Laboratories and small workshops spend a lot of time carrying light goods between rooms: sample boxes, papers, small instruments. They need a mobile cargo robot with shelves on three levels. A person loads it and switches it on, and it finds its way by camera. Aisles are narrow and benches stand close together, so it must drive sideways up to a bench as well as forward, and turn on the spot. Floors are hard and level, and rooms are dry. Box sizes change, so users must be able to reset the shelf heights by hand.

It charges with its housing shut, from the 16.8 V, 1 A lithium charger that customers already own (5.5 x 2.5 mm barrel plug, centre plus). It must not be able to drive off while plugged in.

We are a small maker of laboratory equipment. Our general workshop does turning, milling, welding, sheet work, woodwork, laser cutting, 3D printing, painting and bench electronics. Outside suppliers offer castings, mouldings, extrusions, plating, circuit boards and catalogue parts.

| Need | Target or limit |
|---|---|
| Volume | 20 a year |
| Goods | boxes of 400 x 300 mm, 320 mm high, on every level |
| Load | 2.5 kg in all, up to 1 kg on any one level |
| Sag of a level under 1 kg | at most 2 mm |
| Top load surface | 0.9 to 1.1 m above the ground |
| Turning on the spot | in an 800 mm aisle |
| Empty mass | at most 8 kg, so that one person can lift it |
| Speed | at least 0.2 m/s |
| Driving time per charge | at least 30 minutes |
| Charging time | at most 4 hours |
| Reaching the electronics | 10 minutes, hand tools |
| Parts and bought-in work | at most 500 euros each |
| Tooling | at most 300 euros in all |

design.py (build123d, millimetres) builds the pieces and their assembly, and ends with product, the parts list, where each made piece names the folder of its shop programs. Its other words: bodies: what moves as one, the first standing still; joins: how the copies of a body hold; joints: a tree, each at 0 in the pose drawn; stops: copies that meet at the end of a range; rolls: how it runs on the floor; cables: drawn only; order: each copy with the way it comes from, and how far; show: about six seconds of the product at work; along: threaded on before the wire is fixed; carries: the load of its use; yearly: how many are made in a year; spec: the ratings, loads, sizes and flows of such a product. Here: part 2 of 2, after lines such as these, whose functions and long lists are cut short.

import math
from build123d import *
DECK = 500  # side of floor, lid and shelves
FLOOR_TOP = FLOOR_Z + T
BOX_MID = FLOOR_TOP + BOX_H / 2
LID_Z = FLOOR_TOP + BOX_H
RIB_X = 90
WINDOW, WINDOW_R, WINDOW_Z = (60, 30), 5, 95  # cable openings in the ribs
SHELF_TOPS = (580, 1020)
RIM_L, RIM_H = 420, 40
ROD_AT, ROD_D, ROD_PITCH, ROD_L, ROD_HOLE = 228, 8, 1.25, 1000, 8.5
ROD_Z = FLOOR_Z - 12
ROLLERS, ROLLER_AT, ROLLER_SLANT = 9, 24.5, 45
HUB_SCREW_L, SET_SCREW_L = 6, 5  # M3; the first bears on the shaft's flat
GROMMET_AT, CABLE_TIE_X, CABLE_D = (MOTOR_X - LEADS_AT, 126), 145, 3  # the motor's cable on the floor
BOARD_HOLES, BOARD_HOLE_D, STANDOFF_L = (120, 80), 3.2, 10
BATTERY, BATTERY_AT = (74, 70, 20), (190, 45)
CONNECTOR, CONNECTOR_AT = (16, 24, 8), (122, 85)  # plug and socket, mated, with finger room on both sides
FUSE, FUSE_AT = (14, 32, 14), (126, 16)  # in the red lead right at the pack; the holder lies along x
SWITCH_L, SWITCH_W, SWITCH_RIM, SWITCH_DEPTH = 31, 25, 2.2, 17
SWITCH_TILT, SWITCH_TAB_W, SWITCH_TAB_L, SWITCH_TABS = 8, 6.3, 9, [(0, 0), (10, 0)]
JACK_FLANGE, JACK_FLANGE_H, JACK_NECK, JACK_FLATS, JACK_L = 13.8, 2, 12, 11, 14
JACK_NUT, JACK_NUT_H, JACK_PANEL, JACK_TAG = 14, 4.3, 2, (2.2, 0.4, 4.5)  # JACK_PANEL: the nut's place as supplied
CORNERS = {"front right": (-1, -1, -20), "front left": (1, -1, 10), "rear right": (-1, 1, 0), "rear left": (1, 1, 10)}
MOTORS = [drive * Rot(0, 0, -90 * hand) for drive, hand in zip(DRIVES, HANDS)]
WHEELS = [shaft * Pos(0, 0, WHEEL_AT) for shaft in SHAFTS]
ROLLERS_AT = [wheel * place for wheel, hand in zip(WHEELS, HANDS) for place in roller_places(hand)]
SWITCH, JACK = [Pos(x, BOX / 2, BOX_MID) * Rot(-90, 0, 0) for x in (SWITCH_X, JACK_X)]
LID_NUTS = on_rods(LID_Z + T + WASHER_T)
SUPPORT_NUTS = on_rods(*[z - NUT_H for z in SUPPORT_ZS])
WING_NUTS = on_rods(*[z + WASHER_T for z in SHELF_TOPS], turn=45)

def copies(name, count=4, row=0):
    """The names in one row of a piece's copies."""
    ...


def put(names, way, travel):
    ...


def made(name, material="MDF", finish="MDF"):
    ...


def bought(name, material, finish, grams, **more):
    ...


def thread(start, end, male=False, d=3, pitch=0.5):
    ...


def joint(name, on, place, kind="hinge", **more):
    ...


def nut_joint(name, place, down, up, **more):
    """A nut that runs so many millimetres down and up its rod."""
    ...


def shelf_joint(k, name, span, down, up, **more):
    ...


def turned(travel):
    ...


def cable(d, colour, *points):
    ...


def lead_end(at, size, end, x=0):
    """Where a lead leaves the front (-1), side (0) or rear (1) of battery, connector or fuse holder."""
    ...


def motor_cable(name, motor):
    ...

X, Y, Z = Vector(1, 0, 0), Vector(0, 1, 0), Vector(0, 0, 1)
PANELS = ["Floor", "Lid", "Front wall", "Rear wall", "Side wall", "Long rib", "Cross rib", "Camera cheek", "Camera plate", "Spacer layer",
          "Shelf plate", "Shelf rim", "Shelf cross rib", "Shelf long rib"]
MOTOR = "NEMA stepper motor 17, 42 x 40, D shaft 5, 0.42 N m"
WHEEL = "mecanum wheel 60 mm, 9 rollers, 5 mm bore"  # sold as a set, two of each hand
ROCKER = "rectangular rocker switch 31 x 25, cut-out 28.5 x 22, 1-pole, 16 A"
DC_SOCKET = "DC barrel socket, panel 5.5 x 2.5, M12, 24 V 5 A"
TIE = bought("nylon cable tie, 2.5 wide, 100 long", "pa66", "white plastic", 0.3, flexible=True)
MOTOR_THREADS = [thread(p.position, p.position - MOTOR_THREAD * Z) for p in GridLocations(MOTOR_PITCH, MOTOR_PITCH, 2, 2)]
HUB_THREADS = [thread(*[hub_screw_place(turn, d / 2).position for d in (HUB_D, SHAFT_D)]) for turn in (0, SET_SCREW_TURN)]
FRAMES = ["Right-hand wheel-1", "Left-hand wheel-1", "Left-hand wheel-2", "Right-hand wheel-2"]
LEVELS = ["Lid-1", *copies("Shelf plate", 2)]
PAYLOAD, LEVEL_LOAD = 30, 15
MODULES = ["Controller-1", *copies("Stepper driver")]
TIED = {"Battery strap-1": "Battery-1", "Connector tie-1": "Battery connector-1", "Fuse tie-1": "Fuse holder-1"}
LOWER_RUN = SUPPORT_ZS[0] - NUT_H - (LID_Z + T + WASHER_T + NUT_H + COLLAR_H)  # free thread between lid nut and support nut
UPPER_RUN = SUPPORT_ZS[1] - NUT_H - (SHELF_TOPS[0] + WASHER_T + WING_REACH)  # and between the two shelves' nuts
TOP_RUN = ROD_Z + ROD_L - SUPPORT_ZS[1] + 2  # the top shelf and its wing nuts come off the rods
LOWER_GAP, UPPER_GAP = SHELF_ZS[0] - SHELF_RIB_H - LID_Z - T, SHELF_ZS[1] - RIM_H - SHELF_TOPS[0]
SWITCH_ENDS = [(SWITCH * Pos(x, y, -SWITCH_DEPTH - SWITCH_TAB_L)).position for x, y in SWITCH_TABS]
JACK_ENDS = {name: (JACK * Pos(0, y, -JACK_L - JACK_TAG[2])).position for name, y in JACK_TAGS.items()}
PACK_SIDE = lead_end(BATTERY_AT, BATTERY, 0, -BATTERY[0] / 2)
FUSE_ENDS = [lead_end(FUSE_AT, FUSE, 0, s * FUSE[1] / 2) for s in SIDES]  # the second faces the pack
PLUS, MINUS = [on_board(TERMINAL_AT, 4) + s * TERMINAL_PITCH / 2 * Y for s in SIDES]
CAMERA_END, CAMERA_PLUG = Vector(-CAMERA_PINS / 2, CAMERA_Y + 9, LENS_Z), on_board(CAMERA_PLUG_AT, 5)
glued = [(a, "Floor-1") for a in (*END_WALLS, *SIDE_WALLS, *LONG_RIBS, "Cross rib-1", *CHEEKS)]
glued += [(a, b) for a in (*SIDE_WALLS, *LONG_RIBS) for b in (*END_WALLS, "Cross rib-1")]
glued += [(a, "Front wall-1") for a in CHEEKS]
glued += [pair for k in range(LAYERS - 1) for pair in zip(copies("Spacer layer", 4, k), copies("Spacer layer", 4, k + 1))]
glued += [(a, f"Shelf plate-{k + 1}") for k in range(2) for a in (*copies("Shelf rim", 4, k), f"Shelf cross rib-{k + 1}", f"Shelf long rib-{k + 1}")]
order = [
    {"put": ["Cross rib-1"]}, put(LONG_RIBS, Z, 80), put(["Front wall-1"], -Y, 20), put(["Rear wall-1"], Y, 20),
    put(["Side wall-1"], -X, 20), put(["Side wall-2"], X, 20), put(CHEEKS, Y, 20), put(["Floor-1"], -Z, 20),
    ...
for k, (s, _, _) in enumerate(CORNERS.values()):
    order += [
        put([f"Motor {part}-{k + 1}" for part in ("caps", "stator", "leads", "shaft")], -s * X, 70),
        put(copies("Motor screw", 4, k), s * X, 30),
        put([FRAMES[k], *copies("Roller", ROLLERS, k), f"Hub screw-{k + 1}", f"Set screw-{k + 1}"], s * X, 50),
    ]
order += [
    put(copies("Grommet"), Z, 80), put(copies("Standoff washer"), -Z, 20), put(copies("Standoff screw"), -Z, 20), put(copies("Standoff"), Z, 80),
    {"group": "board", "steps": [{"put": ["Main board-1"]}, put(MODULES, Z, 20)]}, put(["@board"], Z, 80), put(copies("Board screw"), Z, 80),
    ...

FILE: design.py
for k, z in enumerate(SHELF_TOPS):
    way_down = ROD_Z + ROD_L - z + 50
    order += [
        {"group": f"shelf {k + 1}", "steps": [{"put": [f"Shelf plate-{k + 1}"]}, put([f"Shelf cross rib-{k + 1}"], -Z, 20),
                                              put([f"Shelf long rib-{k + 1}"], -Z, 40), put(copies("Shelf rim", 4, k), Z, 20)]},
        put(copies("Nut", 4, k + 2), Z, way_down), put(copies("Lock washer", 4, k), Z, way_down),
        put(copies("Wide washer", 4, 2 * k + 4), Z, way_down), put([f"@shelf {k + 1}"], Z, way_down),
        put(copies("Wide washer", 4, 2 * k + 5), Z, way_down), put(copies("Wing nut", 4, k), Z, way_down),
    ]

product = {
    "name": "Mecanum cargo robot with three load levels",
    "yearly": 20,
    "pieces": {
        **{name: made(name) for name in PANELS},
        "Motor bracket": made("Motor bracket", "mild steel S235", "zinc steel"),
        "Main board": made("Main board", "FR4", "green plastic"),
        "Rod": {"bought": "ROD M8x1000"},
        "Wide washer": bought("large or penny washer ISO7093 M8, 24 x 2, zinc steel", "mild steel", "zinc steel", 6.2),
        "Lock nut": {"bought": "ISO7040 M8"},
        "Nut": {"bought": "ISO4032 M8"},
        "Lock washer": bought("spring lock washer M8, DIN 127 B, 8.1 x 14.8 x 2", "zinc steel", "zinc steel", 1.6),
        "Wing nut": {"bought": "DIN315 M8"},
        "Bracket screw": {"bought": "ISO4762 M4x25"},
        "Bracket washer": bought("large or penny washer ISO7093 M4, 12 x 1, zinc steel", "mild steel", "zinc steel", 0.8),
        "Bracket nut": {"bought": "ISO10511 M4"},
        # Every M3 screw, those of the hubs too, goes in with thread locker, which is no join here
        "Motor screw": {"bought": "ISO7380 M3x6"},
        "Standoff washer": {"bought": "ISO7089 M3"},
        "Standoff screw": {"bought": "ISO4762 M3x8"},
        "Board screw": {"bought": "ISO7380 M3x6"},
        "Camera screw": {"bought": "ISO4762 M3x10"},
        "Camera washer": {"bought": "ISO7089 M3"},
        "Camera nut": {"bought": "ISO4032 M3"},
        "Standoff": bought("hexagon standoff M3 x 10, female-female, 5.5 across flats, brass", "brass", "brass", 1.8, threads=[thread(0 * Z, STANDOFF_L * Z)]),
        "Motor caps": bought(MOTOR, "die-cast aluminium", "aluminium", 53, threads=MOTOR_THREADS),
        "Motor stator": bought(MOTOR, "laminated steel", "black paint", 223),
        "Motor leads": bought(MOTOR, "copper wire in pvc", "red plastic", 0.2),
        "Motor shaft": bought(MOTOR, "stainless steel 303", "ground steel", 4),
        "Right-hand wheel": bought(WHEEL, "aluminium 6061-T6", "aluminium", 55, threads=HUB_THREADS),
        "Left-hand wheel": bought(WHEEL, "aluminium 6061-T6", "aluminium", 55, threads=HUB_THREADS),
        "Roller": bought(WHEEL, "rubber", "grey rubber", 3),  # a rubber tread on a hard core
        "Hub screw": bought(WHEEL, "mild steel", "zinc steel", 0.7, threads=[thread(0 * Z, -HUB_SCREW_L * Z, True)]),
        "Set screw": bought(WHEEL, "mild steel", "blackened steel", 0.2, threads=[thread(0 * Z, -SET_SCREW_L * Z, True)]),
        "Controller": bought("ATmega328 controller module 5 V, 30 pins, USB mini-B, with socket strips", "FR4", "blue plastic", 9),
        "Stepper driver": bought("A4988 stepper driver module 35 V 2 A, with heat sink and socket strips", "FR4", "red plastic", 4),
        "Camera": bought("camera and processor module 5 V 1 W, 27 x 40", "FR4", "black plastic", 10),
        "Battery": bought("Li-ion battery pack 4 x 18650, 14.8 V 2600 mAh, with 20 A protection board and thermistor", "lithium cells", "blue plastic", 195),
        "Battery connector": bought("polarised battery connector pair XT60, 2 poles, 30 A", "pa66", "yellow plastic", 7),
        "Fuse holder": bought("inline fuse holder with mini blade fuse 5 A 32 V", "pa66", "black plastic", 10),
        "Switch housing": bought(ROCKER, "pa66", "black plastic", 9.4),
        "Switch rocker": bought(ROCKER, "pa66", "black plastic", 3.1),
        "Charge socket": bought(DC_SOCKET, "pa6, glass-filled", "black plastic", 2, threads=[thread(-JACK_L * Z, 0 * Z, True, JACK_NECK, 1)]),
        "Charge contacts": bought(DC_SOCKET, "brass, nickel-plated", "nickel", 0.55),
        "Charge socket nut": bought(DC_SOCKET, "brass, nickel-plated", "nickel", 2.07, threads=[thread(-(JACK_PANEL + JACK_NUT_H) * Z, -JACK_PANEL * Z, False, JACK_NECK, 1)]),
        "Battery strap": bought("hook-and-loop strap 20 x 250", "webbing", "black fabric", 4, flexible=True),
        "Camera tie": TIE, "Connector tie": TIE, "Fuse tie": TIE, "Cable tie": TIE,
        "Grommet": bought("rubber grommet for a 20 mm hole, 20 x 15, 3 mm panel", "rubber", "black rubber", 2.2, flexible=True),
    },
    "bodies": {
        "frame": [],
        **{name: [FRAMES[k], f"Motor shaft-{k + 1}", f"Hub screw-{k + 1}", f"Set screw-{k + 1}"] for k, name in enumerate(CORNERS)},
        **{f"roller {k + 1}": [f"Roller-{k + 1}"] for k in range(len(ROLLERS_AT))},
        **{f"lid nut {k}": [name] for k, name in enumerate(copies("Lock nut", 4, 1), 1)},
        **{f"support nut {k}": [name] for k, name in enumerate(copies("Nut", 8, 1), 1)},
        **{f"wing nut {k}": [name] for k, name in enumerate(copies("Wing nut", 8), 1)},
        "lid": ["Lid-1", *copies("Wide washer", 4, 3)],
        **{name: [f"Shelf {part}-{k + 1}" for part in ("plate", "cross rib", "long rib")] + copies("Shelf rim", 4, k)
           + copies("Wide washer", 8, k + 2) + copies("Lock washer", 4, k) for k, name in enumerate(("middle shelf", "top shelf"))},
        "switch": ["Switch rocker-1"],
    },
    "joins": [
        *[[a, b, "glue"] for a, b in glued],
        *[[a, "Main board-1", "solder"] for a in MODULES],  # the socket strips are soldered, and the modules plug into them
        *[[band, b, "tie"] for band, held in TIED.items() for b in (held, "Floor-1")],
        ["Camera tie-1", "Camera-1", "tie"], ["Camera tie-1", "Camera plate-1", "tie"],
        *[[tie, "Floor-1", "tie"] for tie in copies("Cable tie")],  # each grips a motor cable
        *[[a, b, "snap"] for a, b in [("Switch housing-1", "Rear wall-1"), *[(name, "Floor-1") for name in copies("Grommet")]]],
    ],
    "joints": [
        *[joint(name, "frame", Pos(wheel.position) * Rot(0, 90, 0)) for name, wheel in zip(CORNERS, WHEELS)],
        *[joint(f"roller {k + 1}", list(CORNERS)[k // ROLLERS], at) for k, at in enumerate(ROLLERS_AT)],
        *[nut_joint(f"lid nut {k + 1}", at, 0, LOWER_RUN) for k, at in enumerate(LID_NUTS)],
        *[nut_joint(f"support nut {k + 1}", at, (LOWER_RUN, UPPER_RUN)[k // 4], 0) for k, at in enumerate(SUPPORT_NUTS)],
        *[nut_joint(f"wing nut {k + 1}", at, 0, (UPPER_RUN, TOP_RUN)[k // 4], comes_out=k >= 4) for k, at in enumerate(WING_NUTS)],
        joint("lid", "frame", Pos(0, 0, LID_Z), "slide", range=[0, LOWER_GAP], holds_by="hand",
              after={f"lid nut {k}": turned(LOWER_RUN) for k in range(1, 5)}),
        shelf_joint(0, "middle shelf", [-LOWER_GAP, UPPER_GAP], LOWER_RUN, UPPER_RUN),
        shelf_joint(1, "top shelf", [-UPPER_GAP, TOP_RUN], UPPER_RUN, TOP_RUN, comes_out=True),
        joint("switch", "frame", SWITCH * Pos(0, 0, SWITCH_RIM / 2) * Rot(-90, 0, 0), range=[0, 2 * SWITCH_TILT],
              holds_by=["Switch rocker-1", "Switch housing-1"]),
    ],
    "stops": [
        *[{"joint": f"wing nut {k}", "at": 0, "between": [f"Wing nut-{k}", washer]}
          for k, washer in enumerate(copies("Wide washer", 4, 5) + copies("Wide washer", 4, 7), 1)],
        {"joint": "lid", "at": LOWER_GAP, "between": ["Lid-1", "Shelf long rib-1"]},
        {"joint": "middle shelf", "at": -LOWER_GAP, "between": ["Shelf long rib-1", "Lid-1"]},
        {"joint": "middle shelf", "at": UPPER_GAP, "between": ["Shelf rim-1", "Shelf plate-2"]},
        {"joint": "top shelf", "at": -UPPER_GAP, "between": ["Shelf plate-2", "Shelf rim-1"]},
    ],
    "rolls": {"along": [0, -1, 0], "wheels": [[name, *copies("Roller", ROLLERS, k)] for k, name in enumerate(CORNERS)]},
    "cables": [
        # The pack's red lead runs through the fuse to the connector, its black lead straight there
        cable(2, "red", PACK_SIDE + (FUSE_AT[1] - BATTERY_AT[1]) * Y, FUSE_ENDS[1]),
        cable(2, "red", FUSE_ENDS[0], FUSE_ENDS[0] + (-7, 2, 0), FUSE_ENDS[0] + (-13, 14, 0),
              lead_end(CONNECTOR_AT, CONNECTOR, -1, -4) - 15 * Y, lead_end(CONNECTOR_AT, CONNECTOR, -1, -4)),
        cable(2, "black", PACK_SIDE - 16 * Y, (CONNECTOR_AT[0] + 4, BATTERY_AT[1] - 10, FLOOR_TOP + 10),
              lead_end(CONNECTOR_AT, CONNECTOR, -1, 4) - 15 * Y, lead_end(CONNECTOR_AT, CONNECTOR, -1, 4)),
        cable(2, "red", lead_end(CONNECTOR_AT, CONNECTOR, 1, -4), (CONNECTOR_AT[0] - 2, 150, FLOOR_TOP + 7), SWITCH_ENDS[1] - 16 * Y, SWITCH_ENDS[1]),
        cable(2, "red", SWITCH_ENDS[0], SWITCH_ENDS[0] - 20 * Y, (RIB_X + 12, 162, WINDOW_Z + 8), (RIB_X - 12, 162, WINDOW_Z + 8), PLUS + 14 * X, PLUS),
        # The charger feeds the pack through the fuse; its plug breaks the board's return, so the robot can't drive off on the lead
        cable(2, "red", SWITCH_ENDS[1], SWITCH_ENDS[1] + (4, -12, 0), JACK_ENDS["pin"] + (-6, -18, 0), JACK_ENDS["pin"] - 6 * Y, JACK_ENDS["pin"]),
        cable(2, "black", lead_end(CONNECTOR_AT, CONNECTOR, 1, 4), lead_end(CONNECTOR_AT, CONNECTOR, 1, 4) + (0, 12, 8),
              (CABLE_TIE_X, 140, BOX_MID), JACK_ENDS["sleeve"] - 25 * Y, JACK_ENDS["sleeve"]),
        cable(2, "black", JACK_ENDS["break"], JACK_ENDS["break"] - 25 * Y, (RIB_X + 12, 155, WINDOW_Z), (RIB_X - 10, 155, WINDOW_Z), MINUS + 20 * X, MINUS),
        *[motor_cable(name, motor) for name, motor in zip(CORNERS, MOTORS)],
        cable(3, "grey", CAMERA_END, CAMERA_END + 30 * Y, (-22, 0, WINDOW_Z + 8), CAMERA_PLUG + (0, -40, 28), CAMERA_PLUG + 15 * Z, CAMERA_PLUG),
    ],
    "order": order,
    "show": [
        {"move": {"switch": 2 * SWITCH_TILT}, "seconds": 0.5},
        {"move": {"roll": 500}, "seconds": 2.5},
        {"move": {"roll": 0}, "seconds": 2.5},
        {"move": {"switch": 0}, "seconds": 0.5},
    ],
    "carries": [{"on": [level], "newtons": PAYLOAD / len(LEVELS)} for level in LEVELS],
    "spec": {"size": [DECK, DECK, SHELF_TOPS[1] + RIM_H], "grams": 7200, "volts": 14.8, "watts": 30, "run_hours": 0.75,
             "mates": [["Motor bracket-1", "NEMA 17"]], "loads": [{"on": level, "newtons": LEVEL_LOAD, "way": list(-Z)} for level in LEVELS]},
}
